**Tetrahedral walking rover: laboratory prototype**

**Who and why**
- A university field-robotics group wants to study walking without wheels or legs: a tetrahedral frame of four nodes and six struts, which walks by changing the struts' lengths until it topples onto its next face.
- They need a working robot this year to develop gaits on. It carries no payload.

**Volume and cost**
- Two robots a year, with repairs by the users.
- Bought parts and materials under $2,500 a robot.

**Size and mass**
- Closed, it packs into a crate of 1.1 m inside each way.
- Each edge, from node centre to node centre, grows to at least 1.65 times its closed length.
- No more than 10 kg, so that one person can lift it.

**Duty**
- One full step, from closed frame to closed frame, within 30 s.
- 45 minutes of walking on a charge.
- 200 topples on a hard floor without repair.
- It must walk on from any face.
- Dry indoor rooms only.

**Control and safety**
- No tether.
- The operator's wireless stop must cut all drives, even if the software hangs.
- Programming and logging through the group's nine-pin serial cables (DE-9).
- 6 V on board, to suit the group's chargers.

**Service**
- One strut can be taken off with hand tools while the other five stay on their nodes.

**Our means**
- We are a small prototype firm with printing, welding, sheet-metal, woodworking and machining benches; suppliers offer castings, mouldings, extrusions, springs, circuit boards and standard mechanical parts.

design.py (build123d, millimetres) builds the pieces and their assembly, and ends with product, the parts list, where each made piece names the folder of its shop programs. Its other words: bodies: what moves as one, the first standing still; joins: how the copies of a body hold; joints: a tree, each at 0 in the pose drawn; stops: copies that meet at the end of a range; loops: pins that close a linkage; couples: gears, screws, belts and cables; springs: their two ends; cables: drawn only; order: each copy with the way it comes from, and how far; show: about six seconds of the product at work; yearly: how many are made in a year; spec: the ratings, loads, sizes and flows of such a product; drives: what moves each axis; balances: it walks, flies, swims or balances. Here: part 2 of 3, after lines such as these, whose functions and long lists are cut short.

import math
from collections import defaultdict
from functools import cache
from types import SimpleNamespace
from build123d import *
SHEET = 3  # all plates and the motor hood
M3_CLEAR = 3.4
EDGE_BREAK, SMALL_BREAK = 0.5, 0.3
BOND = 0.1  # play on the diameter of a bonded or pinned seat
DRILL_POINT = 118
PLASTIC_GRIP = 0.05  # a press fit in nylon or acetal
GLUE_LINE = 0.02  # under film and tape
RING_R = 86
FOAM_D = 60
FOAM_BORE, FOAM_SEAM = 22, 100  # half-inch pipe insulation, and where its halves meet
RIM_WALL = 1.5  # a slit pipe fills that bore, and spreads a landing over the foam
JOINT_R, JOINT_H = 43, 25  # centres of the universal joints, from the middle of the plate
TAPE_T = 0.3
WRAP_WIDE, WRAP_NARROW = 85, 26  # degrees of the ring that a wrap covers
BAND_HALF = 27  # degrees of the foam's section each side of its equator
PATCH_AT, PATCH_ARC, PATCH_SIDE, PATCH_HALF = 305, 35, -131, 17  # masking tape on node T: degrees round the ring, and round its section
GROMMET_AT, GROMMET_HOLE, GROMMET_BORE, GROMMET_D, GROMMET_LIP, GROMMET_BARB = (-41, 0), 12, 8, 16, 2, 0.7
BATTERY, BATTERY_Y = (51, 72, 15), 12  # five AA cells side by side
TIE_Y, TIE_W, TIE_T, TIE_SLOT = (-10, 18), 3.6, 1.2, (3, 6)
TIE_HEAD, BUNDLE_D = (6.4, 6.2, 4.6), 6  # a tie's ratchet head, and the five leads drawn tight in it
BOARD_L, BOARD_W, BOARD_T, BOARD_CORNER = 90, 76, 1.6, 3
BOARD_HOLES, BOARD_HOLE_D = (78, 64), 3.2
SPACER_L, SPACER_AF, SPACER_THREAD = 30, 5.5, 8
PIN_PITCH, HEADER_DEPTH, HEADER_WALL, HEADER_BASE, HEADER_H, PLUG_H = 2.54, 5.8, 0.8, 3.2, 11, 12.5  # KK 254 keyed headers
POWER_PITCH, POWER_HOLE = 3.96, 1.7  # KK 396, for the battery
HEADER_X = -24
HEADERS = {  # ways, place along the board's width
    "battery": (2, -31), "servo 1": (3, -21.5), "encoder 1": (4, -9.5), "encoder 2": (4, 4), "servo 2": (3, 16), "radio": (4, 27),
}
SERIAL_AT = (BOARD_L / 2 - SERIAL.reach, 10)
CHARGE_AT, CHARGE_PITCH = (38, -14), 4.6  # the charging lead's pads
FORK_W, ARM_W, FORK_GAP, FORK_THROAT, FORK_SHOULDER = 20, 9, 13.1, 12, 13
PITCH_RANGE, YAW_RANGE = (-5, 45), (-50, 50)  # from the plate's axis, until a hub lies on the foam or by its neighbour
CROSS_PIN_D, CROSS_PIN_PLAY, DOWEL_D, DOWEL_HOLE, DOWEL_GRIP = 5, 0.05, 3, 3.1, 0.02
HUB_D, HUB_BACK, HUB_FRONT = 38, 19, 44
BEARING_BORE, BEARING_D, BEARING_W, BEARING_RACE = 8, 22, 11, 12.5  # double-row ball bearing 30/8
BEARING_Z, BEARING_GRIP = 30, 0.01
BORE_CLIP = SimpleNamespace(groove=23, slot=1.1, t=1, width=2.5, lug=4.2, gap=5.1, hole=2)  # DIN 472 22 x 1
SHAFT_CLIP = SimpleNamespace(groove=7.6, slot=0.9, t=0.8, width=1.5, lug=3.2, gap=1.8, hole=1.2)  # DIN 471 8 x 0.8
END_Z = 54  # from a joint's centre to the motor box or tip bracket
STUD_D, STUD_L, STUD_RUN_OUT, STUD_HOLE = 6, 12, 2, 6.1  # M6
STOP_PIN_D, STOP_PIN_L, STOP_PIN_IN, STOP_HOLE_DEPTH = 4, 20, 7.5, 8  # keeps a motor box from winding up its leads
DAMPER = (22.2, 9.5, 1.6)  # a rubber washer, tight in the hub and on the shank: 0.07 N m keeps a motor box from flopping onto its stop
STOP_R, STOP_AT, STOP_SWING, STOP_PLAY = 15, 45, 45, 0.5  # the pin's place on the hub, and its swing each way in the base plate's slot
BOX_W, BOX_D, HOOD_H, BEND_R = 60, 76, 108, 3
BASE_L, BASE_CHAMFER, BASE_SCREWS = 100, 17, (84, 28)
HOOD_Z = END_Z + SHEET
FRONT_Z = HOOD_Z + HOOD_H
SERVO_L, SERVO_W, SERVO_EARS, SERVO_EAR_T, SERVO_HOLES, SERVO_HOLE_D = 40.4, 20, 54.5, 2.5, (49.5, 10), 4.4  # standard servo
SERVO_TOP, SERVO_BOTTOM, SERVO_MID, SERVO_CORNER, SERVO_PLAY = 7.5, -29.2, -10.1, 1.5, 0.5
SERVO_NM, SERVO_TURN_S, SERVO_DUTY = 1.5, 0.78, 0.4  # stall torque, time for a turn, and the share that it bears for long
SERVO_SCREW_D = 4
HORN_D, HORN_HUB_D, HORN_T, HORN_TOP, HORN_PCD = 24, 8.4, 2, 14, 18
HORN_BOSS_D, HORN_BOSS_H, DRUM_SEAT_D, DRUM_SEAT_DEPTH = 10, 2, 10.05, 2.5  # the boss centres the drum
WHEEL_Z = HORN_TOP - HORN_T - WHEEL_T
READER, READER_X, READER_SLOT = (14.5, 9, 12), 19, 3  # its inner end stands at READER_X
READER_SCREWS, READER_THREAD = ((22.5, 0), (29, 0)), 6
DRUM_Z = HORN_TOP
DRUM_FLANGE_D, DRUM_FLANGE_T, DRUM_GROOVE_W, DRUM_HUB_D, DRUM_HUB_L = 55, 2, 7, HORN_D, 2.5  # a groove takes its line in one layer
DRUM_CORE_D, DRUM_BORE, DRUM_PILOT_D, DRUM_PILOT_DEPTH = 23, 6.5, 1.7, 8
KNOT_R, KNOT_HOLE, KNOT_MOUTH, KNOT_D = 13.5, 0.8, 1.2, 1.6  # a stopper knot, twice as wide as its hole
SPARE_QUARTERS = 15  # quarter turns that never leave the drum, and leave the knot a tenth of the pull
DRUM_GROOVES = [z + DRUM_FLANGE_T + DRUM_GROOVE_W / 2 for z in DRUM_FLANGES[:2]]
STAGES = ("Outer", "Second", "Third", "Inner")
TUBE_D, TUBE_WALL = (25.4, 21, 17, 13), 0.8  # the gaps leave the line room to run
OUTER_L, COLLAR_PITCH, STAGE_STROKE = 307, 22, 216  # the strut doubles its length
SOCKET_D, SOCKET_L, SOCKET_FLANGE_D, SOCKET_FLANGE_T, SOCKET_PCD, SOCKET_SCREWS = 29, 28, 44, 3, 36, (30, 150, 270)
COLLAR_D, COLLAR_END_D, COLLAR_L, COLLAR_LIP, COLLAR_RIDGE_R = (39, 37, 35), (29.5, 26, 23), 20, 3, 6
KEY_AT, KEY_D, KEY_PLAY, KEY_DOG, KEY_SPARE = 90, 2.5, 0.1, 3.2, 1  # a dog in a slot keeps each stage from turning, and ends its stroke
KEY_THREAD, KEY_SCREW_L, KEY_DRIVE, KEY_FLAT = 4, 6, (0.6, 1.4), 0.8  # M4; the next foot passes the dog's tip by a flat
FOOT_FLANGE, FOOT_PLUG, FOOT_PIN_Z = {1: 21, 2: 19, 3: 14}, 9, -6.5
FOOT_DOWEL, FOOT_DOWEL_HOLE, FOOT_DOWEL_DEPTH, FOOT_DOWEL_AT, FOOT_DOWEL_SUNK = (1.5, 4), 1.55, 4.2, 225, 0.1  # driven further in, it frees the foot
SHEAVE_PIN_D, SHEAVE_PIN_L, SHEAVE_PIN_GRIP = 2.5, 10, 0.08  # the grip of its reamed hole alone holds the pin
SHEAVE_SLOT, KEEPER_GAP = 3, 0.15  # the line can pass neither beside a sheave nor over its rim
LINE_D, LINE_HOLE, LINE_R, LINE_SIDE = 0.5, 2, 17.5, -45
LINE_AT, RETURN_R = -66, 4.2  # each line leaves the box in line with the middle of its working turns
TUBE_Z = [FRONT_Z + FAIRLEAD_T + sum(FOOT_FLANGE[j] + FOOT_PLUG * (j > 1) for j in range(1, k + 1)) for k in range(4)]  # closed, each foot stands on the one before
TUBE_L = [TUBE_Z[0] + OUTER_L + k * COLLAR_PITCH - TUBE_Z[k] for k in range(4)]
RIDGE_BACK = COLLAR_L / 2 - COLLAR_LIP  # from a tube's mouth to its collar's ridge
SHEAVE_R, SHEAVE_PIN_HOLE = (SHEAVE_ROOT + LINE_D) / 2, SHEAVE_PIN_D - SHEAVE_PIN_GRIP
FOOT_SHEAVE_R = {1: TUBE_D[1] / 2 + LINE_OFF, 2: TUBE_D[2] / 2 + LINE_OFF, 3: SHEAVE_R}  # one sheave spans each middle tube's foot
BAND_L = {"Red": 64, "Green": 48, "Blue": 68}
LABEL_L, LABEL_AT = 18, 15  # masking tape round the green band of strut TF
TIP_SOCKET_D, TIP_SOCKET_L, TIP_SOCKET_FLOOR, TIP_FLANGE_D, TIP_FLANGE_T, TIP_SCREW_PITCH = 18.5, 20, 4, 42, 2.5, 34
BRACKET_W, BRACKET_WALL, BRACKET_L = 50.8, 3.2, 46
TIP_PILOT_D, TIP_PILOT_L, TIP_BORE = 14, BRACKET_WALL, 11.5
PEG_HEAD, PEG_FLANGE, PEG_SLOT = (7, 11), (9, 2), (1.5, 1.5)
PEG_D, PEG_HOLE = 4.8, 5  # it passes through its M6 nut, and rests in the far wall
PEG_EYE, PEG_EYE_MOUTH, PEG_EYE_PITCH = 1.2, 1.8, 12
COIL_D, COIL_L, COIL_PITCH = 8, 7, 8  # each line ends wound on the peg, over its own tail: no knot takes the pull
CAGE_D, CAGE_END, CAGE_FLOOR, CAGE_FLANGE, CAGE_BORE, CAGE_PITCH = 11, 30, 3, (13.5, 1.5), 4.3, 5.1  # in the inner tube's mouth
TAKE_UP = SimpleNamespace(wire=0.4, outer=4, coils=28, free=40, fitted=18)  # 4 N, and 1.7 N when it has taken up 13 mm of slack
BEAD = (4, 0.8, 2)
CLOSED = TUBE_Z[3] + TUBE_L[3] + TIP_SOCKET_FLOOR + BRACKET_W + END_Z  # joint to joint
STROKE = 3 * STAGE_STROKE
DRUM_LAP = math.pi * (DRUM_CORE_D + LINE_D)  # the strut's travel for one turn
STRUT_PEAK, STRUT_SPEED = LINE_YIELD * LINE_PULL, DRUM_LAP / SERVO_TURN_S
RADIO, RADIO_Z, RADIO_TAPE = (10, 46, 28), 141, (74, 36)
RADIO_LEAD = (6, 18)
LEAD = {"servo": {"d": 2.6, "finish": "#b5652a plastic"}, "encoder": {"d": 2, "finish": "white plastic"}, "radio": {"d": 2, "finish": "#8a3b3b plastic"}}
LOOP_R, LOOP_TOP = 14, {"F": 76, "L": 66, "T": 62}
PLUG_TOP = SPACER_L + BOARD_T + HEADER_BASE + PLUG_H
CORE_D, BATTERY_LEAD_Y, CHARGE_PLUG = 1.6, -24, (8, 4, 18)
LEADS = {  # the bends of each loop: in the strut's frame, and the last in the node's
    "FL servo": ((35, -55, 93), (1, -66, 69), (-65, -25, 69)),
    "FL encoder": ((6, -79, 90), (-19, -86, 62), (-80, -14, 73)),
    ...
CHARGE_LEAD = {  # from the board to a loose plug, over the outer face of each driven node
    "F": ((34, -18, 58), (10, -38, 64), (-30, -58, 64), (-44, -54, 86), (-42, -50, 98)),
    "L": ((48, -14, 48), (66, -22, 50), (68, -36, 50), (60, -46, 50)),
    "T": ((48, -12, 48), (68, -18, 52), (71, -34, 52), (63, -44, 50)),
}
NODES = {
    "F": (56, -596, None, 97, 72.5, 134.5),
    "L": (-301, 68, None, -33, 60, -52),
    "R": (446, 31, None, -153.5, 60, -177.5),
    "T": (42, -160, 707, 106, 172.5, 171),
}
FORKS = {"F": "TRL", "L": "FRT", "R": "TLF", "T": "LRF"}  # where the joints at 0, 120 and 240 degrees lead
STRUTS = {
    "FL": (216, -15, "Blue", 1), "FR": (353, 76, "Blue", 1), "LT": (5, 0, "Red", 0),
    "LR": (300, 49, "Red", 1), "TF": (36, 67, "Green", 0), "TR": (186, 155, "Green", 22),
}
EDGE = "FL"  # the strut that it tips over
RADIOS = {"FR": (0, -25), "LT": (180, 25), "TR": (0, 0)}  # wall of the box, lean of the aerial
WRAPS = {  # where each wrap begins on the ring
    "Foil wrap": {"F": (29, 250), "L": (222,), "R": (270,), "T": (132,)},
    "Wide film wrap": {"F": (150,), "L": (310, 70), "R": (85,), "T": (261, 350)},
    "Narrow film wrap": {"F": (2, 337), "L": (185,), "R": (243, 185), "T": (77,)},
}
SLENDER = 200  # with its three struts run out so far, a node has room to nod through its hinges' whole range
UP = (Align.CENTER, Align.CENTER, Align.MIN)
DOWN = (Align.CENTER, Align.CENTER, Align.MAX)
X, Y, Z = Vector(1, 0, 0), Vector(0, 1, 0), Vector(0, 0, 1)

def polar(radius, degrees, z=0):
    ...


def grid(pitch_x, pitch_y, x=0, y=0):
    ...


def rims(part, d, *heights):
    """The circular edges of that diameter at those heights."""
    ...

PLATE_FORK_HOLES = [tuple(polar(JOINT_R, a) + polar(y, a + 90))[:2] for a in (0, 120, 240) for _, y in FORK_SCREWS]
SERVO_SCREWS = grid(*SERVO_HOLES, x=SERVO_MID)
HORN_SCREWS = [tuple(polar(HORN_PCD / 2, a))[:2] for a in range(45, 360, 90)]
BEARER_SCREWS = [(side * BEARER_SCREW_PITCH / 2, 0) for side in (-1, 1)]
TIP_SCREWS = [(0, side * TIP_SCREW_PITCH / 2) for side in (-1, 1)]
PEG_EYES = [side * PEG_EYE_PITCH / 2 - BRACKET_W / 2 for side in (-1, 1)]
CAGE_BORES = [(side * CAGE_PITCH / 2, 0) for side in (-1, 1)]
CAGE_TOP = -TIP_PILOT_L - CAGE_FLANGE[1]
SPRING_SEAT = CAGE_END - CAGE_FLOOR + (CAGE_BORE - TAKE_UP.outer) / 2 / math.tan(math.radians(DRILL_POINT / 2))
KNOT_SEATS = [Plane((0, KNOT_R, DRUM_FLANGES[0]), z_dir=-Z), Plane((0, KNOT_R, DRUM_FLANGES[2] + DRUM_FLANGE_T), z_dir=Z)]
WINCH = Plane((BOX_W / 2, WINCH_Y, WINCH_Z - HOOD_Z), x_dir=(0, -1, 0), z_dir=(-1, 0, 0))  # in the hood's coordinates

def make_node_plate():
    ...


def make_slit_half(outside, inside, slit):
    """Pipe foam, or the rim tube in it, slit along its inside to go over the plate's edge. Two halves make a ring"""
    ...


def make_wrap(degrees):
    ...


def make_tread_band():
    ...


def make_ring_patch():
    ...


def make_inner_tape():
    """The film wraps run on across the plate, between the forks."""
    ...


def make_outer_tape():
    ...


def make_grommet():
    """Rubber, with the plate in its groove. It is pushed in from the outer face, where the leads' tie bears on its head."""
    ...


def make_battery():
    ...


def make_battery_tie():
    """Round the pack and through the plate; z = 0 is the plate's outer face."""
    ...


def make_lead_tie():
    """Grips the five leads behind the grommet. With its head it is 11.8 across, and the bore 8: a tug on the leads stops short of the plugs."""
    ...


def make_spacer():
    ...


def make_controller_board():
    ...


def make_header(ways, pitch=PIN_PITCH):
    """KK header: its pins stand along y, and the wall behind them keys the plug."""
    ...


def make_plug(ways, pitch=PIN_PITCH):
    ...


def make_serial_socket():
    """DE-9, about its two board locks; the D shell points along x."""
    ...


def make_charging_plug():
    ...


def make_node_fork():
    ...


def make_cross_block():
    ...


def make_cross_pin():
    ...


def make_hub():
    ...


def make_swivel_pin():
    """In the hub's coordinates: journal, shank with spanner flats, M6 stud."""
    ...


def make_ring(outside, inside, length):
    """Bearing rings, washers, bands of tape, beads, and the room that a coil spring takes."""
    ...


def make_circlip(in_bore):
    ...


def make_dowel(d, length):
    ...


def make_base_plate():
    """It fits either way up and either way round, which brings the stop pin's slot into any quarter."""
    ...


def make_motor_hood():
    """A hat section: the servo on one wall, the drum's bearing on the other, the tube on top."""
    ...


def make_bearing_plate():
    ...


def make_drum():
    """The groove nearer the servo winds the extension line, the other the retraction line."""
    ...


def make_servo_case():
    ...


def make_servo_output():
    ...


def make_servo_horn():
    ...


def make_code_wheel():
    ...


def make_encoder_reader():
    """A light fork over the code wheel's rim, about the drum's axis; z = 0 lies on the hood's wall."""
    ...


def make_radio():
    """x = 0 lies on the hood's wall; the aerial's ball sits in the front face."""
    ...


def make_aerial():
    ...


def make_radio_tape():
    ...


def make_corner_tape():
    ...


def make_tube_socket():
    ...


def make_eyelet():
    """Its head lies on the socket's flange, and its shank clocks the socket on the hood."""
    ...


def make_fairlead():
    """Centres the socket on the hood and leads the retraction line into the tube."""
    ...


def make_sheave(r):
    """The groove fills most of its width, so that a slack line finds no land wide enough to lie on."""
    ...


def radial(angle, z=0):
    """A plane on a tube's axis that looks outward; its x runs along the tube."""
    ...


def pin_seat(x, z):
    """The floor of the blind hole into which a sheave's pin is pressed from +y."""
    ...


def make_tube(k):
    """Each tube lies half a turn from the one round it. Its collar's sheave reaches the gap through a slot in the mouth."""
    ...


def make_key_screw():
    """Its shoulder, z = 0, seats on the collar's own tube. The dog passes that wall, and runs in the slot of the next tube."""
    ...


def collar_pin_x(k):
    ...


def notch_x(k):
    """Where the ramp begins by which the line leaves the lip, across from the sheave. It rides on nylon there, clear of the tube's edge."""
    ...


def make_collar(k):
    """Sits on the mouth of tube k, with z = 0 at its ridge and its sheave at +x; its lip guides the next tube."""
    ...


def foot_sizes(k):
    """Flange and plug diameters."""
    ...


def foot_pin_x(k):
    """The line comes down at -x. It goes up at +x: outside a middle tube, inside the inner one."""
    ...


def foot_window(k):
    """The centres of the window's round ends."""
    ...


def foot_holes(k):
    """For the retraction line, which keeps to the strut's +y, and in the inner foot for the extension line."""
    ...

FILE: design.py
@cache
def make_foot(k):
    """Plugs the foot of tube k, whose end lies on z = 0. Its sheave and line lie in a window, inside the flange that guides."""
    flange, plug = foot_sizes(k)
    low, high = foot_window(k)
    with BuildPart() as foot:
        Cylinder(plug / 2, FOOT_PLUG, align=UP, rotation=(0, 0, -90))
        Cylinder(flange / 2, FOOT_FLANGE[k], align=DOWN, rotation=(0, 0, -90))
        chamfer(rims(foot, plug, FOOT_PLUG) + rims(foot, flange, -FOOT_FLANGE[k]), SMALL_BREAK)
        with Locations(*foot_holes(k)):
            Hole(LINE_HOLE / 2)
        with BuildSketch(radial(0)):
            SlotCenterPoint(((low + high) / 2, 0), (high, 0), SHEAVE_SLOT)
        extrude(amount=flange, both=True, mode=Mode.SUBTRACT)
        with Locations(pin_seat(foot_pin_x(k), FOOT_PIN_Z)):
            Cylinder(SHEAVE_PIN_HOLE / 2, flange, align=UP, mode=Mode.SUBTRACT)
        with Locations(radial(FOOT_DOWEL_AT, FOOT_PLUG / 2).offset(plug / 2)):
            Cylinder((FOOT_DOWEL[0] - PLASTIC_GRIP) / 2, FOOT_DOWEL_DEPTH, align=DOWN, mode=Mode.SUBTRACT)
        if k > 1:
            with Locations(radial(KEY_AT).offset(flange / 2 - KEY_FLAT)):
                Box(2 * FOOT_FLANGE[k], flange, flange, align=(Align.MAX, Align.CENTER, Align.MIN), mode=Mode.SUBTRACT)
    return foot.part


# ---------------------------------------------------------------- tip


@cache
def make_tip_socket():
    """z = 0 lies on the bracket."""
    with BuildPart() as socket:
        Cylinder(TIP_FLANGE_D / 2, TIP_FLANGE_T, align=UP)
        Cylinder(TIP_SOCKET_D / 2, TIP_SOCKET_L, align=UP)
        Cylinder((TIP_PILOT_D - BOND) / 2, TIP_PILOT_L, align=DOWN)
        with Locations((0, 0, TIP_SOCKET_FLOOR)):
            Cylinder((TUBE_D[3] + BOND) / 2, TIP_SOCKET_L, align=UP, mode=Mode.SUBTRACT)
        Hole(TIP_BORE / 2)
        chamfer(rims(socket, TIP_FLANGE_D, TIP_FLANGE_T) + rims(socket, TUBE_D[3] + BOND, TIP_SOCKET_L), EDGE_BREAK)
        chamfer(rims(socket, TIP_PILOT_D - BOND, -TIP_PILOT_L) + rims(socket, TIP_BORE, -TIP_PILOT_L), SMALL_BREAK)
        with Locations(*TIP_SCREWS):
            Hole(M3_CLEAR / 2)
    return socket.part


@cache
def make_spring_cage():
    """In the socket's coordinates. Each line runs through a spring, which presses on a bead fixed to it and so keeps the idle line taut.
    Under load the spring gives until the line's tail is taut, and the peg takes the pull."""
    with BuildPart() as cage:
        with Locations((0, 0, CAGE_TOP)):
            for d, end in ((CAGE_FLANGE[0], -TIP_PILOT_L), (TIP_BORE + PLASTIC_GRIP, TIP_SOCKET_FLOOR), (CAGE_D, CAGE_END)):
                Cylinder(d / 2, end - CAGE_TOP, align=UP)
        chamfer(rims(cage, CAGE_D, CAGE_END), EDGE_BREAK)
        chamfer(rims(cage, TIP_BORE + PLASTIC_GRIP, TIP_SOCKET_FLOOR), (TIP_BORE - CAGE_D) / 2)
        with Locations(*[Plane((x, y, CAGE_END - CAGE_FLOOR), z_dir=-Z) for x, y in CAGE_BORES]):  # each bore ends in a funnel
            CounterSinkHole(LINE_HOLE / 2, CAGE_BORE / 2, CAGE_END - CAGE_TOP, counter_sink_angle=DRILL_POINT)
    return cage.part


@cache
def make_tip_bracket():
    """Square tube, open along y, about its middle: the swivel pin below, the socket above, the peg at +x."""
    with BuildPart() as bracket:
        with BuildSketch(Plane.XZ):
            Rectangle(BRACKET_W, BRACKET_W)
            Rectangle(BRACKET_W - 2 * BRACKET_WALL, BRACKET_W - 2 * BRACKET_WALL, mode=Mode.SUBTRACT)
        extrude(amount=BRACKET_L / 2, both=True)
        Cylinder(STUD_HOLE / 2, BRACKET_W, align=DOWN, mode=Mode.SUBTRACT)
        Cylinder(TIP_PILOT_D / 2, BRACKET_W, align=UP, mode=Mode.SUBTRACT)
        with Locations(*TIP_SCREWS):
            Cylinder(1.5, BRACKET_W, align=UP, mode=Mode.SUBTRACT)  # M3
        with Locations(Plane.YZ):
            Hole(PEG_HOLE / 2)
            Cylinder(STUD_HOLE / 2, BRACKET_W, align=UP, mode=Mode.SUBTRACT)
    return bracket.part


@cache
def make_tension_peg():
    """Spans the bracket, with z = 0 on its wall. Both lines go through an eye and are wound on it; a nut clamps it to the wall."""
    with BuildPart() as peg:
        for d, high in (PEG_HEAD, PEG_FLANGE):
            Cylinder(d / 2, high, align=UP)
        Cylinder(STUD_D / 2, STUD_L, align=DOWN)  # M6
        Cylinder(PEG_D / 2, BRACKET_W, align=DOWN)
        chamfer(rims(peg, *PEG_HEAD) + rims(peg, STUD_D, -STUD_L) + rims(peg, PEG_D, -BRACKET_W), EDGE_BREAK)
        with Locations((0, 0, PEG_HEAD[1])):
            Box(2 * PEG_HEAD[0], *PEG_SLOT, align=DOWN, mode=Mode.SUBTRACT)
        with Locations(*[radial(a, z).offset(PEG_D / 2) for z in PEG_EYES for a in (0, 180)]):
            CounterSinkHole(PEG_EYE / 2, PEG_EYE_MOUTH / 2, PEG_D / 2, counter_sink_angle=90)
    return peg.part


@cache
def make_winding(outside, inside, length):
    """Line that lies on itself: a knot, or the coil on the peg."""
    with BuildPart() as winding:
        Cylinder(outside / 2, length, align=UP)
        fillet(winding.edges().filter_by(GeomType.CIRCLE), (outside - inside) / 4)
        Hole(inside / 2)
    return winding.part


# ---------------------------------------------------------------- standard fasteners


@cache
def make_button_screw(d, length):
    """ISO 7380"""
    head, high = 1.9 * d, 0.55 * d
    with BuildPart() as screw:
        with BuildSketch(Plane.XZ):
            with BuildLine():
                Polyline((0.4 * d, high), (0, high), (0, -length), (d / 2, -length), (d / 2, 0), (head / 2, 0), (head / 2, 0.08 * d))
                RadiusArc((head / 2, 0.08 * d), (0.4 * d, high), -d)
            make_face()
        revolve(axis=Axis.Z)
        with BuildSketch(Plane.XY.offset(high)):
            RegularPolygon(d / 3, 6, major_radius=False)
        extrude(amount=-0.35 * d, mode=Mode.SUBTRACT)
    return screw.part


@cache
def make_countersunk_screw(length):
    """ISO 10642 M3"""
    with BuildPart() as screw:
        Cone(1.5, 3.36, 1.86, align=DOWN)
        Cylinder(1.5, length, align=DOWN)
        with BuildSketch():
            RegularPolygon(1, 6, major_radius=False)
        extrude(amount=-1.1, mode=Mode.SUBTRACT)
    return screw.part


@cache
def make_tapping_screw():
    """2.2 x 9.5, pan head"""
    with BuildPart() as screw:
        Cylinder(2.1, 1.8, align=UP)
        fillet(rims(screw, 4.2, 1.8), 0.7)
        Cylinder(1.1, 9.5, align=DOWN)
        chamfer(rims(screw, 2.2, -9.5), 0.9)
        with Locations((0, 0, 1.8)):
            Box(2.2, 0.5, 1, align=DOWN, mode=Mode.SUBTRACT)
            Box(0.5, 2.2, 1, align=DOWN, mode=Mode.SUBTRACT)
    return screw.part


@cache
def make_nut(d, flats, high, collar=0):
    """A hexagon nut; collar is the height of its nylon insert."""
    with BuildPart() as nut:
        with BuildSketch():
            RegularPolygon(flats / 2, 6, major_radius=False)
        extrude(amount=high)
        if collar:
            with Locations((0, 0, high)):
                Cone(0.47 * flats, 0.4 * flats, collar, align=UP)
        Hole(d / 2)
    return nut.part


# ---------------------------------------------------------------- layout

PLACES, BODIES = defaultdict(list), defaultdict(list, {f"{EDGE} case": []})
JOINS, JOINTS, LOOPS, STOPS, COUPLES, DRIVES, SPRINGS, CABLES, ORDER = [], [], [], [], [], [], [], [], []
OVER = Rot(180, 0, 0)


def put(piece, body, place):
    """Places one copy of a piece on a body, and gives the copy's name."""
    PLACES[piece].append(place)
    BODIES[body].append(f"{piece}-{len(PLACES[piece])}")
    return BODIES[body][-1]


def point(frame, *local):
    return (frame * Pos(*local)).position


def way(frame, local):
    return point(frame, Vector(local)) - frame.position


def step(copies, frame, local, travel, **more):
    return {"put": copies if isinstance(copies, list) else [copies], "from": way(frame, local), "travel": travel, **more}


def through(body, frame, at, heading):
    return [body, point(frame, Vector(at)), way(frame, Vector(heading).normalized())]


def hanging(start, places, end):
    """A slack run of cable from start to end, which rounds off each (body, point) between them."""
    spots = [start[1], *(at for _, at in places), end[1]]
    headings = [((b - a).normalized() + (c - b).normalized()).normalized() for a, b, c in zip(spots, spots[1:], spots[2:])]
    return [start, *([body, at, heading] for (body, at), heading in zip(places, headings)), end]


def rolled(origin, along, axis, roll):
    """A frame on a strut that runs along; its x is turned by roll from straight up."""
    up = (Z - along * along.Z).normalized()
    return Plane(origin, x_dir=up.rotate(Axis((0, 0, 0), along), roll), z_dir=axis).location


def node_frame(x, y, z, heading, tilt, twist):
    if z is None:
        z = RING_R * math.sin(math.radians(tilt)) + (FOAM_D / 2 + 2 * TAPE_T) * math.cos(math.radians(max(90 - tilt - BAND_HALF, 0)))
    return Pos(x, y, z) * Rot(Z=heading) * Rot(Y=tilt) * Rot(Z=twist)


NODE = {name: node_frame(*pose) for name, pose in NODES.items()}


def fork_frame(node, toward):
    return NODE[node] * Rot(Z=120 * FORKS[node].index(toward)) * Pos(JOINT_R, 0, JOINT_H)


def strut_end(name, node, fork, frame, body):
    """Fork, cross and swivel hub between a node and the body at that end of a strut; frame's z points along the strut.
    Gives the hub, and the three passive hinges from the node outward. Their angles count the strut's turn against the node."""
    along, pin_axis = way(frame, Z), way(fork, Y)
    dowel_axis = pin_axis.cross(along).normalized()
    cross = Plane(fork.position, x_dir=dowel_axis, z_dir=dowel_axis.cross(pin_axis)).location
    hub = Plane(fork.position, x_dir=dowel_axis, z_dir=along).location
    yoke = put("Node fork", f"node {node}", fork)
    block = put("Cross block", f"{name} cross", cross)
    cross_pin = put("Cross pin", f"{name} cross", cross * Rot(X=-90))
    dowel = put("Dowel", f"{name} cross", cross * Rot(Y=90) * Pos(Z=-FORK_W / 2))
    housing = put("Hub", f"{name} hub", hub)
    outer = put("Bearing outer ring", f"{name} hub", hub * Pos(Z=BEARING_Z))
    bore_clip = put("Bore circlip", f"{name} hub", hub * Pos(Z=BEARING_Z + BEARING_W))
    inner = put("Bearing inner ring", body, frame * Pos(Z=BEARING_Z))
    pin = put("Swivel pin", body, frame)
    shaft_clip = put("Shaft circlip", body, frame * Pos(Z=BEARING_Z - SHAFT_CLIP.t))
    JOINS.extend([[dowel, block, "press"], [outer, housing, "press"], [inner, pin, "press"], [bore_clip, housing, "snap"], [shaft_clip, pin, "snap"]])
    ORDER.extend([
        {"group": f"{name} spindle", "steps": [{"put": [pin]}, step([inner, outer], frame, -Z, 20), step(shaft_clip, frame, -Z, 8)]},
        {"group": f"{name} cross", "steps": [{"put": [yoke]}, step(block, fork, Z, 20), step(cross_pin, fork, Y, 25)]},
        {"group": f"{name} joint", "steps": [
            {"put": [housing]}, step(f"@{name} spindle", frame, Z, 25), step(bore_clip, frame, Z, 30), step(f"@{name} cross", frame, -Z, 25), step(dowel, cross, X, 25)]},
    ])
    pitch = math.degrees(math.atan2(along.dot(way(fork, X)), along.dot(way(fork, Z))))
    yaw = -math.degrees(math.asin(along.dot(pin_axis)))
    return SimpleNamespace(hub=housing, hub_at=hub, pin=pin, hinges=[
        {"name": f"{name} pitch", "type": "hinge", "on": f"node {node}", "moves": f"{name} cross", "at": fork.position, "axis": pin_axis,
         "range": [round(a - pitch) for a in PITCH_RANGE], "holds_by": "load"},
        {"name": f"{name} yaw", "type": "hinge", "on": f"{name} cross", "moves": f"{name} hub", "at": fork.position, "axis": dowel_axis,
         "range": [round(a - yaw) for a in YAW_RANGE], "holds_by": "load"},
        {"name": f"{name} swivel", "type": "hinge", "on": f"{name} hub", "moves": body, "at": point(frame, 0, 0, BEARING_Z + BEARING_W / 2), "axis": along},
    ])


def inward(hinges):
    """The same hinges, counted from the strut to the node."""
    return [{**h, "on": h["moves"], "moves": h["on"], "axis": -h["axis"]} for h in reversed(hinges)]


def stopped_base(name, frame, foot):
    """The leads cross the swivel at a motor box, so a pin in the hub ends its swing in a slot of the base plate.
    The plate is fitted the way that brings its slot nearest to the pin. Gives the steps."""
    pin_at = foot.hub_at * Pos(polar(STOP_R, STOP_AT, HUB_FRONT - STOP_PIN_IN))
    seen = (frame.inverse() * pin_at).position
    quarter, angle = divmod(math.degrees(math.atan2(seen.Y, seen.X)), 90)
    fitted = Rot(Z=90 * (quarter + quarter % 2)) * Rot(X=180 * (quarter % 2))
    pin = put("Stop pin", f"{name} foot hub", pin_at)
    washer = put("Friction washer", f"{name} foot hub", foot.hub_at * Pos(Z=BEARING_Z + BEARING_W + BORE_CLIP.t))
    base = put("Base plate", f"{name} case", frame * Pos(Z=END_Z + SHEET / 2) * fitted * Pos(Z=-SHEET / 2))
    swivel = foot.hinges[-1]
    swivel.update(range=[round(angle - STOP_AT + side * STOP_SWING, 1) for side in (-1, 1)], holds_by=[washer, foot.pin])
    JOINS.extend([part, foot.hub, "press"] for part in (pin, washer))
    STOPS.extend({"joint": swivel["name"], "at": end, "between": [pin, base]} for end in swivel["range"])
    return [{"put": [f"@{name} foot joint"]}, step(washer, frame, Z, 30), step(pin, frame, Z, 12), step(base, frame, Z, 20)]


def motor_box(name, frame):
    """Hood and winch on the strut's first body."""
    case, drum_body = f"{name} case", f"{name} drum"
    winch = frame * Pos(Z=HOOD_Z) * WINCH.location
    nut = put("Lock nut M6", case, frame * Pos(Z=HOOD_Z))
    hood = put("Motor hood", case, frame * Pos(Z=HOOD_Z))
    base_screws = [put("Screw M3x6", case, frame * Pos(x, y, HOOD_Z + SHEET)) for x, y in grid(*BASE_SCREWS)]
    bearer = put("Bearing plate", case, winch * Pos(Z=BOX_W - 2 * SHEET))
    bearer_screws = [put("Screw M3x6", case, winch * Pos(x, y, BOX_W)) for x, y in BEARER_SCREWS]
    servo = put("Servo case", case, winch)
    servo_screws = [put("Screw M4x6", case, winch * Pos(x, y, -SERVO_EAR_T) * OVER) for x, y in SERVO_SCREWS]
    reader = put("Encoder reader", case, winch * Pos(Z=SHEET))
    reader_screws = [put("Screw M3x8", case, winch * Pos(x, y) * OVER) for x, y in READER_SCREWS]
    output = put("Servo output", drum_body, winch)
    horn = put("Servo horn", drum_body, winch)
    horn_screw = put("Screw M3x8", drum_body, winch * Pos(Z=HORN_TOP + HORN_BOSS_H))
    wheel = put("Code wheel", drum_body, winch * Pos(Z=WHEEL_Z))
    drum = put("Drum", drum_body, winch * Pos(Z=DRUM_Z))
    drum_screws = [put("Horn screw", drum_body, winch * Pos(x, y, WHEEL_Z) * OVER) for x, y in HORN_SCREWS]
    knots = [put("Line knot", drum_body, winch * Pos(Z=DRUM_Z) * seat.location) for seat in KNOT_SEATS]  # the line's pull seats them
    ORDER.append({"group": f"{name} winch", "steps": [
        {"put": [drum]}, {"put": knots, "in_place": "tied"}, step(horn, winch, -Z, 10), step(wheel, winch, -Z, 10), step(drum_screws, winch, -Z, 15), step(bearer, winch, Z, 10)]})
    steps = [
        step(nut, frame, Z, 15), step(hood, frame, Z, 20), step(base_screws, frame, Z, 12),
        step(f"@{name} winch", winch, X, 90), step([servo, output], winch, -Z, 25), step(servo_screws, winch, -Z, 12),
        step(horn_screw, winch, Z, 60), step(bearer_screws, winch, Z, 12), step(reader, winch, X, 25), step(reader_screws, winch, -Z, 12),
    ]
    JOINTS.append({"name": f"{name} drum", "type": "hinge", "on": case, "moves": drum_body, "at": winch.position, "axis": way(winch, -Z)})
    COUPLES.append({"follows": f"{name} drum", "drive": name, "ratio": 360 / DRUM_LAP, "cable": True})
    DRIVES.append({"joint": name, "by": [servo, output], "rated": round(STRUT_PEAK * SERVO_DUTY), "peak": round(STRUT_PEAK), "speed": round(STRUT_SPEED), "brake": False})
    sockets = {
        "servo": through(case, winch, (SERVO_MID + SERVO_L / 2, 0, SERVO_BOTTOM + 5), X),
        "encoder": through(case, winch, (READER_X + READER[0], 0, SHEET + READER[2] / 2), X),
    }
    return SimpleNamespace(winch=winch, hood=hood, sockets=sockets, steps=steps)


def rigged(holder, body, frame, kind, x, z, entry):
    """Puts a sheave into a collar or foot from that side, and presses its pin in, dry, with a feeler strip beside the sheave. Gives the group that they make."""
    axle = frame * pin_seat(x, z).location
    wheel, pin = put(kind, body, axle * Pos(Z=SHEAVE_PIN_L / 2)), put("Sheave pin", body, axle)
    JOINS.append([pin, holder, "press"])
    ORDER.append({"group": f"rigged {holder}", "steps": [{"put": [holder]}, step(wheel, frame, entry, 25), step(pin, frame, Y, 22)]})
    return f"@rigged {holder}"


def telescope(name, frame, out, colour, band_gap):
    """Socket, tubes, collars, keys and feet. The driven axis is the whole strut, out by out. With its key screw out, a stage pulls free."""
    bodies = [f"{name} case", *(f"{name} stage {k}" for k in (1, 2, 3))]
    front = frame * Pos(Z=FRONT_Z)
    fairlead = put("Fairlead", bodies[0], front)
    socket = put("Tube socket", bodies[0], front)
    screws = [put("Screw M3x6", bodies[0], front * Pos(polar(SOCKET_PCD / 2, a, SOCKET_FLANGE_T))) for a in SOCKET_SCREWS]
    eyelet = put("Eyelet", bodies[0], front * Pos(polar(LINE_R, LINE_AT, SOCKET_FLANGE_T)))
    band = put(f"{colour} band", bodies[0], front * Pos(Z=SOCKET_L + band_gap))
    tube_at = [frame * Pos(Z=TUBE_Z[k] + k * out / 3) * Rot(Z=LINE_SIDE + 180 * k) for k in range(4)]
    ridge_at = [tube_at[k] * Pos(Z=TUBE_L[k] - RIDGE_BACK) for k in range(3)]
    tubes = [put(f"{size} tube", bodies[k], tube_at[k]) for k, size in enumerate(STAGES)]
    steps = [step(fairlead, frame, Z, 10), step(socket, frame, Z, 10), step([eyelet, *screws], frame, Z, 30)]
    steps += [step(tubes[0], frame, Z, SOCKET_L + 5), {"put": [band], "in_place": "wound"}]
    JOINS.extend([[tubes[0], socket, "glue"], [eyelet, socket, "glue"], [band, tubes[0], "glue"]])
    below = fairlead
    for k in (1, 2, 3):
        key_at = ridge_at[k - 1] * radial(KEY_AT).offset(TUBE_D[k - 1] / 2).location
        dowel_at = tube_at[k] * radial(FOOT_DOWEL_AT, FOOT_PLUG / 2).offset(TUBE_D[k] / 2 - FOOT_DOWEL_SUNK - FOOT_DOWEL[1]).location
        collar, key = put(f"{STAGES[k - 1]} collar", bodies[k - 1], ridge_at[k - 1]), put("Key screw", bodies[k - 1], key_at)
        foot, dowel = put(f"{STAGES[k]} foot", bodies[k], tube_at[k]), put("Foot dowel", bodies[k], dowel_at)
        JOINS.append([dowel, foot, "press"])
        rigged_collar = rigged(collar, bodies[k - 1], ridge_at[k - 1], "Sheave", collar_pin_x(k - 1), 0, X)
        rigged_foot = rigged(foot, bodies[k], tube_at[k], f"{STAGES[k]} sheave" if k < 3 else "Sheave", foot_pin_x(k), FOOT_PIN_Z, -X)
        ORDER.append({"group": bodies[k], "steps": [{"put": [tubes[k]]}, step(rigged_foot, frame, -Z, 20), step(dowel, dowel_at, Z, 8)]})
        steps += [step(f"@{bodies[k]}", frame, Z, OUTER_L + 10), step(rigged_collar, frame, Z, 60), step(key, key_at, Z, 15)]
        joint, carrier, share = (name, bodies[0], 1) if k == 3 else (bodies[k], bodies[k - 1], 1 / 3)
        ends = [-out * share, (STROKE - out) * share]  # the far part of it needs the neighbours to lengthen too
        JOINTS.append({"name": joint, "type": "slide", "on": carrier, "moves": bodies[k], "at": ridge_at[k - 1].position, "axis": way(frame, Z), "range": ends})
        STOPS.extend([{"joint": joint, "at": ends[0], "between": [foot, below]}, {"joint": joint, "at": ends[1], "between": [tubes[k], key]}])
        if k < 3:  # one line runs through all stages and fixes only the sum of their strokes
            COUPLES.append({"follows": joint, "drive": name, "ratio": share, "cable": True})
        below = foot
    return SimpleNamespace(bodies=bodies, tube_at=tube_at, ridge_at=ridge_at, inner_tube=tubes[3], band=band, steps=steps)


def tip_bracket(name, frame):
    """Bracket, peg, socket and the lines' take-up on the innermost tube; frame's z points from the tip joint back along the strut."""
    body = f"{name} stage 3"
    middle, face = frame * Pos(Z=END_Z + BRACKET_W / 2), frame * Pos(Z=END_Z + BRACKET_W)
    axis = middle * Rot(Y=90)
    wall = axis * Pos(Z=BRACKET_W / 2)
    bracket = put("Tip bracket", body, middle)
    nut = put("Lock nut M6", body, frame * Pos(Z=END_Z + BRACKET_WALL))
    socket, cage = put("Tip socket", body, face), put("Spring cage", body, face)
    screws = [put("Screw M3x6", body, face * Pos(x, y, TIP_FLANGE_T)) for x, y in TIP_SCREWS]
    peg = put("Tension peg", body, wall)
    peg_nut = put("Lock nut M6", body, wall * Pos(Z=-BRACKET_WALL) * OVER)
    coils = [put("Line coil", body, axis * Pos(Z=(side * COIL_PITCH - COIL_L) / 2)) for side in (-1, 1)]
    seats = [face * Pos(x, y, SPRING_SEAT) * OVER for x, y in CAGE_BORES]
    springs = [put("Take-up spring", body, seat) for seat in seats]
    beads = [put("Line bead", body, seat * Pos(Z=TAKE_UP.fitted)) for seat in seats]
    SPRINGS.extend({"copy": spring, "from": [body, seat.position], "to": [body, point(seat, 0, 0, TAKE_UP.fitted)]} for spring, seat in zip(springs, seats))
    JOINS.extend([[cage, socket, "press"], *([coil, peg, "linked"] for coil in coils)])
    ORDER.append({"group": f"{name} take-up", "steps": [{"put": [socket]}, step(cage, frame, -Z, 40), step(springs, frame, -Z, 35), step(beads, frame, -Z, 20)]})
    ORDER.append({"group": f"{name} tip", "steps": [
        {"put": [bracket]}, step(f"@{name} tip joint", frame, -Z, 20), step(nut, frame, Z, 12, path=[way(frame, Z) * 12, way(frame, Y) * 35]),
        step(f"@{name} take-up", frame, Z, 10), step(screws, frame, Z, 35), step(peg_nut, frame, Y, 35), step(peg, wall, Z, BRACKET_W + 5)]})
    return SimpleNamespace(face=face, middle=middle, socket=socket, coils=coils)


def wound(name, winch, groove, sense, quarters):
    """From its knot behind a flange, a line lies on the drum in one close layer for so many quarter turns, and leaves toward the tube."""
    body, core, middle = f"{name} drum", (DRUM_CORE_D + LINE_D) / 2 + 0.1, DRUM_Z + DRUM_GROOVES[groove]
    flank = middle - sense * DRUM_GROOVE_W / 2
    turns = [(90 + sense * 90 * k, flank + sense * (0.3 + LINE_D * k / 4)) for k in range(1, quarters + 1)]
    return [
        through(body, winch, (0, KNOT_R, flank - sense * (DRUM_FLANGE_T + KNOT_D)), Z * sense),
        through(body, winch, (0, KNOT_R, flank), Z * sense),
        through(body, winch, (-sense * 2, KNOT_R - 0.5, flank + sense * 1.2), X * -sense),
        *(through(body if k < quarters - 1 else f"{name} case", winch, polar(core, a, z), polar(sense, a + 90)) for k, (a, z) in enumerate(turns)),
    ]


def round_sheave(body, frame, x, z, r, start):
    """Half a turn on a sheave, from start degrees, which count from +x toward +z."""
    axle = frame * Pos(x, 0, z) * Rot(X=90)
    return [through(body, axle, polar(r + GLUE_LINE, a), polar(1, a + 90)) for a in range(start, start + 181, 45)]


def lines(name, frame, box, tubes, tip):
    """The extension line goes over the sheave in each collar, down the gap, round the next foot and up again; the retraction line runs up the bores.
    Both end on the peg. A worn line is cut there and at the drum, and draws its successor through."""
    case, last, inner = tubes.bodies[0], tubes.bodies[3], tubes.tube_at[3]
    out = [
        *wound(name, box.winch, 0, 1, SPARE_QUARTERS),
        through(case, frame, polar(LINE_R, LINE_AT, FRONT_Z - SHEET - 2), Z),
        through(case, frame, polar(LINE_R, LINE_AT, FRONT_Z + SOCKET_FLANGE_T + 2), Z),
    ]
    for k in (1, 2, 3):
        outer, collar = tubes.bodies[k - 1], tubes.ridge_at[k - 1]
        out += round_sheave(outer, collar, collar_pin_x(k - 1), 0, SHEAVE_R, 0)
        out += round_sheave(tubes.bodies[k], tubes.tube_at[k], foot_pin_x(k), FOOT_PIN_Z, FOOT_SHEAVE_R[k], 180)
        if k < 3:
            out.append(through(outer, collar, (notch_x(k - 1) + LINE_D / 2 + GLUE_LINE, 0, RIDGE_BACK), Z))
    back = [*wound(name, box.winch, 1, -1, SPARE_QUARTERS + 4 * math.ceil(STROKE / DRUM_LAP)), through(case, frame, (0, RETURN_R, FRONT_Z), Z)]
    for line, hole, (x, y) in zip((back, out), foot_holes(3), CAGE_BORES):
        line += [
            through(last, inner, hole + Z * FOOT_PLUG, Z),
            *(through(last, tip.face, (x, y, z), -Z) for z in (CAGE_END, SPRING_SEAT - TAKE_UP.fitted - BEAD[2] / 2, CAGE_TOP)),
            through(last, tip.middle, (x, (COIL_D + LINE_D) / 2, 0), -Z),
        ]
        CABLES.append({"d": LINE_D, "finish": "#e6e2a8 plastic", "through": line})


def strut(name, roll, tip_roll, colour, band_gap):
    """Gives the strut's frame, and where its leads begin."""
    start, end = name
    foot_fork, tip_fork = fork_frame(start, end), fork_frame(end, start)
    span = tip_fork.position - foot_fork.position
    along = span.normalized()
    frame, tip_frame = rolled(foot_fork.position, along, along, roll), rolled(tip_fork.position, along, -along, tip_roll)
    foot = strut_end(f"{name} foot", start, foot_fork, frame, f"{name} case")
    steps = stopped_base(name, frame, foot)
    JOINTS.extend(inward(foot.hinges) if name == EDGE else foot.hinges)
    box = motor_box(name, frame)
    tubes = telescope(name, frame, span.length - CLOSED, colour, band_gap)
    tip_hinges = inward(strut_end(f"{name} tip", end, tip_fork, tip_frame, f"{name} stage 3").hinges)
    if any(h["moves"] == f"node {end}" for h in JOINTS):  # that node is placed already: the cross pin closes a loop in both its eyes
        pin = tip_hinges.pop()
        LOOPS.extend({"between": [pin["on"], pin["moves"]], "at": pin["at"] + pin["axis"] * side * (FORK_W + FORK_GAP) / 4, "axis": pin["axis"]} for side in (-1, 1))
    JOINTS.extend(tip_hinges)
    tip = tip_bracket(name, tip_frame)
    JOINS.append([tubes.inner_tube, tip.socket, "glue"])
    lines(name, frame, box, tubes, tip)
    steps += box.steps + tubes.steps + [step(f"@{name} tip", frame, Z, CAGE_END + 5), {"put": tip.coils, "in_place": "wound"}]
    if name == "TF":
        label = put("Masking band", f"{name} case", frame * Pos(Z=FRONT_Z + SOCKET_L + band_gap + LABEL_AT))
        JOINS.append([label, tubes.band, "glue"])
        steps.append({"put": [label], "in_place": "wound"})
    if name == "LT":
        flap = put("Corner tape", f"{name} case", frame * Pos(Z=FRONT_Z))
        JOINS.append([flap, box.hood, "glue"])
        steps.append(step(flap, frame, Z, 20))
    if name in RADIOS:
        wall, lean = RADIOS[name]
        at = frame * Rot(Z=wall) * Pos(BOX_W / 2, 0, RADIO_Z)
        radio, tape = put("Radio receiver", f"{name} case", at), put("Radio tape", f"{name} case", at)
        aerial = put("Aerial", f"{name} case", at * Pos(RADIO[0] / 2, 0, RADIO[2] / 2) * Rot(X=-lean))
        JOINS.extend([[tape, box.hood, "glue"], [tape, radio, "glue"]])
        steps += [step([radio, aerial], at, X, 20), step(tape, at, X, 20)]
        box.sockets["radio"] = through(f"{name} case", at, (*RADIO_LEAD, -RADIO[2] / 2), (0.6, 0, -1))
    ORDER.append({"group": name, "steps": steps})
    return SimpleNamespace(frame=frame, middle=foot_fork.position + span / 2, sockets=box.sockets)

def wiring(name, back):
    """The leads of a driven node, and its charging plug. back lies on the plate's outer face, with z outward."""
    body, frame = f"node {name}", NODE[name]
    first, second = (name + toward for toward in FORKS[name][1:])
    sources = {"servo 1": first, "encoder 1": first, "encoder 2": second, "servo 2": second, "radio": first if first in RADIOS else second}
    for k, (header, strut_name) in enumerate(sources.items(), 1):
        kind, y, strut_frame = header.split()[0], HEADERS[header][1], STRUT[strut_name].frame
        *on_strut, on_node = LEADS[f"{strut_name} {kind}"]
        slot = Vector(GROMMET_AT) + polar((BUNDLE_D - LEAD[kind]["d"]) / 2, 360 * k / len(sources))
        places = [*((f"{strut_name} case", point(strut_frame, at)) for at in on_strut), (body, point(frame, on_node))]
        CABLES.append({**LEAD[kind], "through": [
            *hanging(STRUT[strut_name].sockets[kind], places, through(body, frame, slot + Z * 8, -Z)),
            through(body, back, (slot.X, -slot.Y, GROMMET_LIP + TIE_HEAD[1]), Z),
            through(body, back, (-BOARD_L / 2 - 7, y / 2, SPACER_L), (0, y, 80)),
            through(body, back, (HEADER_X - LOOP_R, y, LOOP_TOP[name] + k % 3 * 4), X),
            through(body, back, (HEADER_X, y, PLUG_TOP), -Z),
        ]})
    *bends, end = (point(back, at) for at in CHARGE_LEAD[name])
    plug = Plane(end, z_dir=end - bends[-1]).location
    for side, finish in ((-1, "red plastic"), (1, "black plastic")):
        y, across = HEADERS["battery"][1] + side * POWER_PITCH / 2, way(plug, X) * side * PIN_PITCH / 2
        CABLES.append({"d": CORE_D, "finish": finish, "through": [
            through(body, back, (-BATTERY[0] / 2, BATTERY_LEAD_Y + side * PIN_PITCH / 2, BATTERY[2] / 2), -X),
            through(body, back, (-BOARD_L / 2 - 5, BATTERY_LEAD_Y + side * PIN_PITCH / 2, SPACER_L), Z),
            through(body, back, (HEADER_X - LOOP_R, y, PLUG_TOP + LOOP_R), X),
            through(body, back, (HEADER_X, y, PLUG_TOP), -Z),
        ]})
        pad = through(body, back, (CHARGE_AT[0], CHARGE_AT[1] + side * CHARGE_PITCH / 2, SPACER_L + BOARD_T), Z)
        CABLES.append({"d": CORE_D, "finish": finish, "through": hanging(pad, [(body, at + across * 0.7) for at in bends], [body, end + across, way(plug, Z)])})
    return put("Charging plug", body, plug)


def controller(name, plate, back):
    """Gives the steps on the bare node, and those once it is on the frame."""
    body, frame, top = f"node {name}", NODE[name], back * Pos(Z=SPACER_L + BOARD_T)
    grommet = put("Grommet", body, frame * Pos(GROMMET_AT))
    spacers = [put("Board spacer", body, back * Pos(x, y)) for x, y in grid(*BOARD_HOLES)]
    under = [put("Screw M3x8", body, frame * Pos(x, y, SHEET / 2)) for x, y in grid(*BOARD_HOLES)]
    battery = put("Battery", body, back * Pos(0, -BATTERY_Y))
    ties = [put("Battery tie", body, back * Pos(0, -y)) for y in TIE_Y]
    relief = put("Lead tie", body, back * Pos(*GROMMET_AT, GROMMET_LIP + TIE_HEAD[1] / 2))
    board = put("Controller board", body, back * Pos(Z=SPACER_L))
    over = [put("Screw M3x6", body, top * Pos(x, y)) for x, y in grid(*BOARD_HOLES)]
    headers = [put(f"Header {ways} way", body, top * Pos(HEADER_X, y)) for ways, y in HEADERS.values()]
    serial = put("Serial socket", body, top * Pos(SERIAL_AT))
    plugs = [put(f"Plug {ways} way", body, top * Pos(HEADER_X, y, HEADER_BASE)) for ways, y in HEADERS.values()]
    JOINS.extend([[grommet, plate, "snap"], *([tie, held, "tie"] for tie in ties for held in (battery, plate))])
    JOINS.extend([part, board, "solder"] for part in (*headers, serial))
    JOINS.extend([plug, header, "press"] for plug, header in zip(plugs, headers))  # held by their spring contacts, and pulled by hand
    ORDER.append({"group": f"controller {name}", "steps": [{"put": [board]}, step([*headers, serial], back, Z, 15)]})
    built = [step(grommet, back, Z, 15), step(spacers, back, Z, 40), step(under, frame, Z, 40)]
    fitted = [
        step(battery, back, Z, 50), {"put": [*ties, relief], "in_place": "tied"}, step(f"@controller {name}", back, Z, 20), step(over, back, Z, 15),
        step(plugs, back, Z, 15), step(wiring(name, back), back, Z, 15),
    ]
    return built, fitted


def node(name):
    """Plate, foam and wraps; and the controller, unless the node only takes tips. Gives the steps that put it on the frame."""
    body, frame = f"node {name}", NODE[name]
    back = frame * OVER * Pos(Z=SHEET / 2)
    plate = put("Node plate", body, frame)
    rim, halves = ([put(kind, body, frame * Rot(Z=FOAM_SEAM + a)) for a in (0, 180)] for kind in ("Rim tube", "Foam half ring"))
    tapes = [put("Inner plate tape", body, frame * Pos(Z=SHEET / 2)), put("Outer plate tape", body, back)]
    wraps = {put(kind, body, frame * Rot(Z=a)): halves[(a - FOAM_SEAM) % 360 >= 180] for kind, angles in WRAPS.items() for a in angles[name]}
    band = put("Tread band", body, frame)
    screws = [put("Countersunk screw M3x10", body, frame * Pos(x, y, -SHEET / 2) * OVER) for x, y in PLATE_FORK_HOLES]
    JOINS.extend([*([copy, plate, "glue"] for copy in rim + halves + tapes), *([wrap, half, "glue"] for wrap, half in wraps.items()), [band, next(iter(wraps)), "glue"]])
    threaded = {"at": frame.position, "axis": way(frame, Z), "angle": 180}
    for tube, half in zip(rim, halves):
        ORDER.append({"group": f"padded {tube}", "steps": [{"put": [tube]}, step(half, frame, Z, 50, turn=threaded)]})
    built = [
        {"put": [plate]}, *(step(f"@padded {tube}", frame, polar(1, FOAM_SEAM + a), 120) for tube, a in zip(rim, (90, 270))), step(tapes[0], frame, Z, 40),
        *({"put": [copy], "in_place": "wound"} for copy in (*wraps, band)),
    ]
    if name == "T":
        patch = put("Ring patch", body, frame * Rot(Z=PATCH_AT))
        JOINS.append([patch, next(wrap for wrap in wraps if wrap.startswith("Wide")), "glue"])
        built.append(step(patch, frame, -Z, 20))
    fitted = [step(f"@{body}", frame, -Z, 80), step(screws, frame, -Z, 45), step(tapes[1], frame, -Z, 45)]
    before, after = controller(name, plate, back) if name in CHARGE_LEAD else ([], [])
    ORDER.append({"group": body, "steps": built + before})
    return fitted + after


def node_of(hinge):
    strut_name, end, _ = hinge["name"].split()
    return strut_name[end == "tip"]


def frame_for(hinge):
    strut_name, end, kind = hinge["name"].split()
    crosses = [j for j in JOINTS if j["name"].endswith(("pitch", "yaw"))]
    if kind == "swivel":  # the strut spins between nodes that stand still, as far as its stop pin lets it
        return dict.fromkeys([*STRUTS, *(j["name"] for j in crosses), *(f"{name} foot swivel" for name in STRUTS if name != strut_name)], 0)
    squared = [j for j in crosses if j["name"].endswith("yaw") and (node_of(j) != node_of(hinge) or j["name"] == f"{strut_name} {end} yaw")]
    return {
        **{name: SLENDER if node_of(hinge) in name else 0 for name in STRUTS},
        **{j["name"]: sum(j["range"]) / 2 for j in squared},
        **{f"{strut_name} {side} swivel": 0 for side in ("foot", "tip")},
    }


STRUT = {name: strut(name, *pose) for name, pose in STRUTS.items()}
for joint in JOINTS:
    if joint["name"].endswith(("pitch", "swivel")):
        joint["after"] = frame_for(joint)
NODE_STEPS = [fitting for name in NODES for fitting in node(name)]
CENTRE = sum((frame.position for frame in NODE.values()), Vector()) / len(NODE)
ORDER.extend({"put": [f"@{name}"], "from": (STRUT[name].middle - CENTRE).normalized(), "travel": 150} for name in STRUTS)  # into a jig
ORDER.extend(NODE_STEPS)


def copies(piece, shape):
    return [place * shape for place in PLACES[piece]]


if __name__ == "__main__":
    assembly = Compound(children=[
        *copies("Node plate", make_node_plate()),  # Node plate
        *copies("Rim tube", make_slit_half(FOAM_BORE, FOAM_BORE - 2 * RIM_WALL, SHEET + BOND)),  # Rim tube
        *copies("Foam half ring", make_slit_half(FOAM_D, FOAM_BORE, SHEET)),  # Foam half ring
        *copies("Foil wrap", make_wrap(WRAP_WIDE)),  # Foil wrap
        *copies("Wide film wrap", make_wrap(WRAP_WIDE)),  # Wide film wrap
        *copies("Narrow film wrap", make_wrap(WRAP_NARROW)),  # Narrow film wrap
        *copies("Tread band", make_tread_band()),  # Tread band
        *copies("Ring patch", make_ring_patch()),  # Ring patch
        *copies("Inner plate tape", make_inner_tape()),  # Inner plate tape
        *copies("Outer plate tape", make_outer_tape()),  # Outer plate tape
        *copies("Grommet", make_grommet()),  # Grommet
        *copies("Battery", make_battery()),  # Battery
        *copies("Battery tie", make_battery_tie()),  # Battery tie
        *copies("Lead tie", make_lead_tie()),  # Lead tie
        *copies("Board spacer", make_spacer()),  # Board spacer
        *copies("Controller board", make_controller_board()),  # Controller board
        *copies("Header 2 way", make_header(2, POWER_PITCH)),  # Header 2 way
        *copies("Header 3 way", make_header(3)),  # Header 3 way
        *copies("Header 4 way", make_header(4)),  # Header 4 way
        *copies("Plug 2 way", make_plug(2, POWER_PITCH)),  # Plug 2 way
        *copies("Plug 3 way", make_plug(3)),  # Plug 3 way
        *copies("Plug 4 way", make_plug(4)),  # Plug 4 way
        *copies("Serial socket", make_serial_socket()),  # Serial socket
        *copies("Charging plug", make_charging_plug()),  # Charging plug
        *copies("Node fork", make_node_fork()),  # Node fork
        *copies("Cross block", make_cross_block()),  # Cross block
        *copies("Cross pin", make_cross_pin()),  # Cross pin
        *copies("Dowel", make_dowel(DOWEL_D, FORK_W)),  # Dowel
        *copies("Hub", make_hub()),  # Hub
        *copies("Bearing outer ring", make_ring(BEARING_D, BEARING_RACE + 0.2, BEARING_W)),  # Bearing outer ring
        *copies("Bearing inner ring", make_ring(BEARING_RACE, BEARING_BORE, BEARING_W)),  # Bearing inner ring
        *copies("Bore circlip", make_circlip(True)),  # Bore circlip
        *copies("Shaft circlip", make_circlip(False)),  # Shaft circlip
        *copies("Swivel pin", make_swivel_pin()),  # Swivel pin
        *copies("Stop pin", make_dowel(STOP_PIN_D, STOP_PIN_L)),  # Stop pin
        *copies("Friction washer", make_ring(*DAMPER)),  # Friction washer
        *copies("Base plate", make_base_plate()),  # Base plate
        *copies("Motor hood", make_motor_hood()),  # Motor hood
        *copies("Bearing plate", make_bearing_plate()),  # Bearing plate
        *copies("Servo case", make_servo_case()),  # Servo case
        *copies("Servo output", make_servo_output()),  # Servo output
        *copies("Servo horn", make_servo_horn()),  # Servo horn
        *copies("Code wheel", make_code_wheel()),  # Code wheel
        *copies("Encoder reader", make_encoder_reader()),  # Encoder reader
        *copies("Drum", make_drum()),  # Drum
        *copies("Radio receiver", make_radio()),  # Radio receiver
        *copies("Aerial", make_aerial()),  # Aerial
        *copies("Radio tape", make_radio_tape()),  # Radio tape
        *copies("Corner tape", make_corner_tape()),  # Corner tape
        *copies("Tube socket", make_tube_socket()),  # Tube socket
        *copies("Eyelet", make_eyelet()),  # Eyelet
        *copies("Fairlead", make_fairlead()),  # Fairlead
        *copies("Outer tube", make_tube(0)),  # Outer tube
        *copies("Second tube", make_tube(1)),  # Second tube
        *copies("Third tube", make_tube(2)),  # Third tube
        *copies("Inner tube", make_tube(3)),  # Inner tube
        *copies("Outer collar", make_collar(0)),  # Outer collar
        *copies("Second collar", make_collar(1)),  # Second collar
        *copies("Third collar", make_collar(2)),  # Third collar
        *copies("Second foot", make_foot(1)),  # Second foot
        *copies("Third foot", make_foot(2)),  # Third foot
        *copies("Inner foot", make_foot(3)),  # Inner foot
        *copies("Foot dowel", make_dowel(*FOOT_DOWEL)),  # Foot dowel
        *copies("Key screw", make_key_screw()),  # Key screw
        *copies("Sheave", make_sheave(SHEAVE_R)),  # Sheave
        *copies("Second sheave", make_sheave(FOOT_SHEAVE_R[1])),  # Second sheave
        *copies("Third sheave", make_sheave(FOOT_SHEAVE_R[2])),  # Third sheave
        *copies("Sheave pin", make_dowel(SHEAVE_PIN_D, SHEAVE_PIN_L)),  # Sheave pin
        *copies("Red band", make_ring(TUBE_D[0] + 2 * TAPE_T, TUBE_D[0] + 2 * GLUE_LINE, BAND_L["Red"])),  # Red band
        *copies("Green band", make_ring(TUBE_D[0] + 2 * TAPE_T, TUBE_D[0] + 2 * GLUE_LINE, BAND_L["Green"])),  # Green band
        *copies("Blue band", make_ring(TUBE_D[0] + 2 * TAPE_T, TUBE_D[0] + 2 * GLUE_LINE, BAND_L["Blue"])),  # Blue band
        *copies("Masking band", make_ring(TUBE_D[0] + 4 * TAPE_T, TUBE_D[0] + 2 * TAPE_T + 2 * GLUE_LINE, LABEL_L)),  # Masking band
        *copies("Tip socket", make_tip_socket()),  # Tip socket
        *copies("Tip bracket", make_tip_bracket()),  # Tip bracket
        *copies("Tension peg", make_tension_peg()),  # Tension peg
        *copies("Spring cage", make_spring_cage()),  # Spring cage
        *copies("Take-up spring", make_ring(TAKE_UP.outer, TAKE_UP.outer - 2 * TAKE_UP.wire, TAKE_UP.fitted)),  # Take-up spring
        *copies("Line bead", make_ring(*BEAD)),  # Line bead
        *copies("Line coil", make_winding(COIL_D, PEG_D, COIL_L)),  # Line coil
        *copies("Line knot", make_winding(KNOT_D, LINE_D, KNOT_D)),  # Line knot
        *copies("Screw M3x6", make_button_screw(3, 6)),  # Screw M3x6
        *copies("Screw M3x8", make_button_screw(3, 8)),  # Screw M3x8
        *copies("Screw M4x6", make_button_screw(SERVO_SCREW_D, 6)),  # Screw M4x6
        *copies("Countersunk screw M3x10", make_countersunk_screw(10)),  # Countersunk screw M3x10
        *copies("Horn screw", make_tapping_screw()),  # Horn screw
        *copies("Lock nut M6", make_nut(6, 10, 5.2, 1.8)),  # Lock nut M6
    ])


def made(piece, material, finish, **more):
    return {piece: {"folder": piece.lower().replace(" ", "_").replace("-", "_"), "material": material, "finish": finish, **more}}


def bought(piece, sold_as, material, finish, grams, **more):
    return {piece: {"bought": sold_as, "material": material, "finish": finish, "grams": grams, **more}}


def thread(male, d, start, end):
    return {"male": male, "d": d, "pitch": {3: 0.5, 4: 0.7, 6: 1}[d], "from": start, "to": end}


def key_thread(k):
    return thread(False, KEY_THREAD, *(list(polar(d / 2, KEY_AT)) for d in (COLLAR_D[k], TUBE_D[k] + BOND)))


ALLOY, BENT_ALLOY, TUBE_ALLOY, STAINLESS, ACETAL = "aluminium 6061-T6", "aluminium 5052-H32", "aluminium 6063-T6", "stainless steel 303", "acetal (POM)"
BRASS, BRONZE, STEEL, AMBER = "brass C360", "phosphor bronze", "free-cutting steel 11SMnPb30", "#9a6a0c plastic"
TIE = "cable tie 3.6 x 200, nylon, 180 N"
SERVO = "hobby servo standard 60 g, metal gears, turns on and on, 6 V, 1.5 N m, 2 A at stall"
FILM, MASKING = "polyimide film tape 50 mm", "#b8a36c plastic"
OILED_BRONZE = "sintered bronze"  # sold as oil-filled bar
RADIO_UNIT = "433 MHz radio module, two-way serial line and link output, 5 V 20 mA, with stub aerial"

product = {
    "name": "Tetrahedral walker",
    "yearly": 2,
    "pieces": {
        **made("Node plate", ALLOY, "aluminium"),
        **made("Rim tube", "PVC", "grey plastic"),
        **made("Foam half ring", "foam", "#7d7a82 plastic"),
        **made("Node fork", ALLOY, "aluminium"),
        **made("Cross block", BRASS, "brass"),
        **made("Cross pin", BRONZE, "bronze"),
        **made("Hub", ALLOY, "aluminium"),
        **made("Swivel pin", STAINLESS, "stainless steel", threads=[thread(True, STUD_D, [0, 0, END_Z + STUD_L], [0, 0, END_Z + STUD_RUN_OUT])]),
        **made("Base plate", ALLOY, "aluminium"),
        **made("Motor hood", BENT_ALLOY, "aluminium"),
        **made("Bearing plate", ALLOY, "aluminium"),
        **made("Drum", ACETAL, "black plastic"),
        **made("Tube socket", ALLOY, "aluminium"),
        **made("Fairlead", ACETAL, "black plastic"),
        **{k: v for size in STAGES for k, v in made(f"{size} tube", ALLOY, "aluminium").items()},
        **{k: v for n, size in enumerate(STAGES[:3]) for k, v in made(f"{size} collar", "PA6", "white plastic", threads=[key_thread(n)]).items()},
        **{k: v for size in STAGES[1:] for k, v in made(f"{size} foot", "PA6", "white plastic").items()},
        **made("Key screw", STAINLESS, "stainless steel", threads=[thread(True, KEY_THREAD, [0, 0, 0], [0, 0, KEY_SCREW_L])]),
        **made("Sheave", OILED_BRONZE, "bronze"),
        **made("Second sheave", OILED_BRONZE, "bronze"),
        **made("Third sheave", OILED_BRONZE, "bronze"),
        **made("Spring cage", ACETAL, "black plastic"),
        **made("Take-up spring", "spring steel", "steel"),
        **made("Tip socket", ALLOY, "aluminium"),
        **made("Tip bracket", TUBE_ALLOY, "aluminium"),
        **made("Tension peg", STEEL, "nickel", threads=[thread(True, STUD_D, [0, 0, -STUD_L], [0, 0, -STUD_RUN_OUT])]),
        **made("Controller board", "FR4", "green plastic"),
        **bought("Foil wrap", "aluminium foil tape 50 mm", "aluminium foil", "chrome", 6, flexible=True),
        **bought("Wide film wrap", FILM, "polyimide", "gold", 4, flexible=True),
        **bought("Narrow film wrap", "polyimide film tape 25 mm", "polyimide", AMBER, 1.5, flexible=True),
        **bought("Tread band", "polyimide film tape 30 mm", "polyimide", AMBER, 5, flexible=True),
        **bought("Inner plate tape", "polyimide film tape 42 mm", "polyimide", AMBER, 1, flexible=True),
        **bought("Outer plate tape", "polyimide film tape 19 mm", "polyimide", AMBER, 1, flexible=True),
        **bought("Red band", "marking tape 48 mm, red", "PVC", "#b5485a plastic", 0.5, flexible=True),
        **bought("Green band", "marking tape 48 mm, green", "PVC", "#2f8f7f plastic", 0.5, flexible=True),
        **bought("Blue band", "marking tape 48 mm, blue", "PVC", "#2f72c8 plastic", 0.5, flexible=True),
        **bought("Radio tape", "masking tape 36 mm", "crepe paper", MASKING, 1, flexible=True),
        **bought("Ring patch", "masking tape 18 mm", "crepe paper", MASKING, 0.1, flexible=True),
        **bought("Masking band", "masking tape 18 mm", "crepe paper", "#d9d6b8 plastic", 0.2, flexible=True),
        **bought("Corner tape", FILM, "polyimide", AMBER, 0.1, flexible=True),
        **bought("Line knot", "stopper knot in braided aramid line 0.5 mm, 400 N", "aramid", "#c9d46a plastic", 0.01),  # the line is bought, the knot tied in it
        **bought("Line coil", "braided aramid line 0.5 mm, 400 N, wound", "aramid", "#c9d46a plastic", 0.2),
        **bought("Line bead", "brass bead 4 x 2, bore 0.8, bonded on the line", "brass", "brass", 0.2),
        **bought("Eyelet", "ceramic thread guide bush, bore 1.5, for a 3 mm hole", "alumina", "white plastic", 0.2),
        **bought("Grommet", "push-in rubber grommet for a 12 mm hole, bore 8, 3 mm panel", "rubber", "black rubber", 0.8, flexible=True),
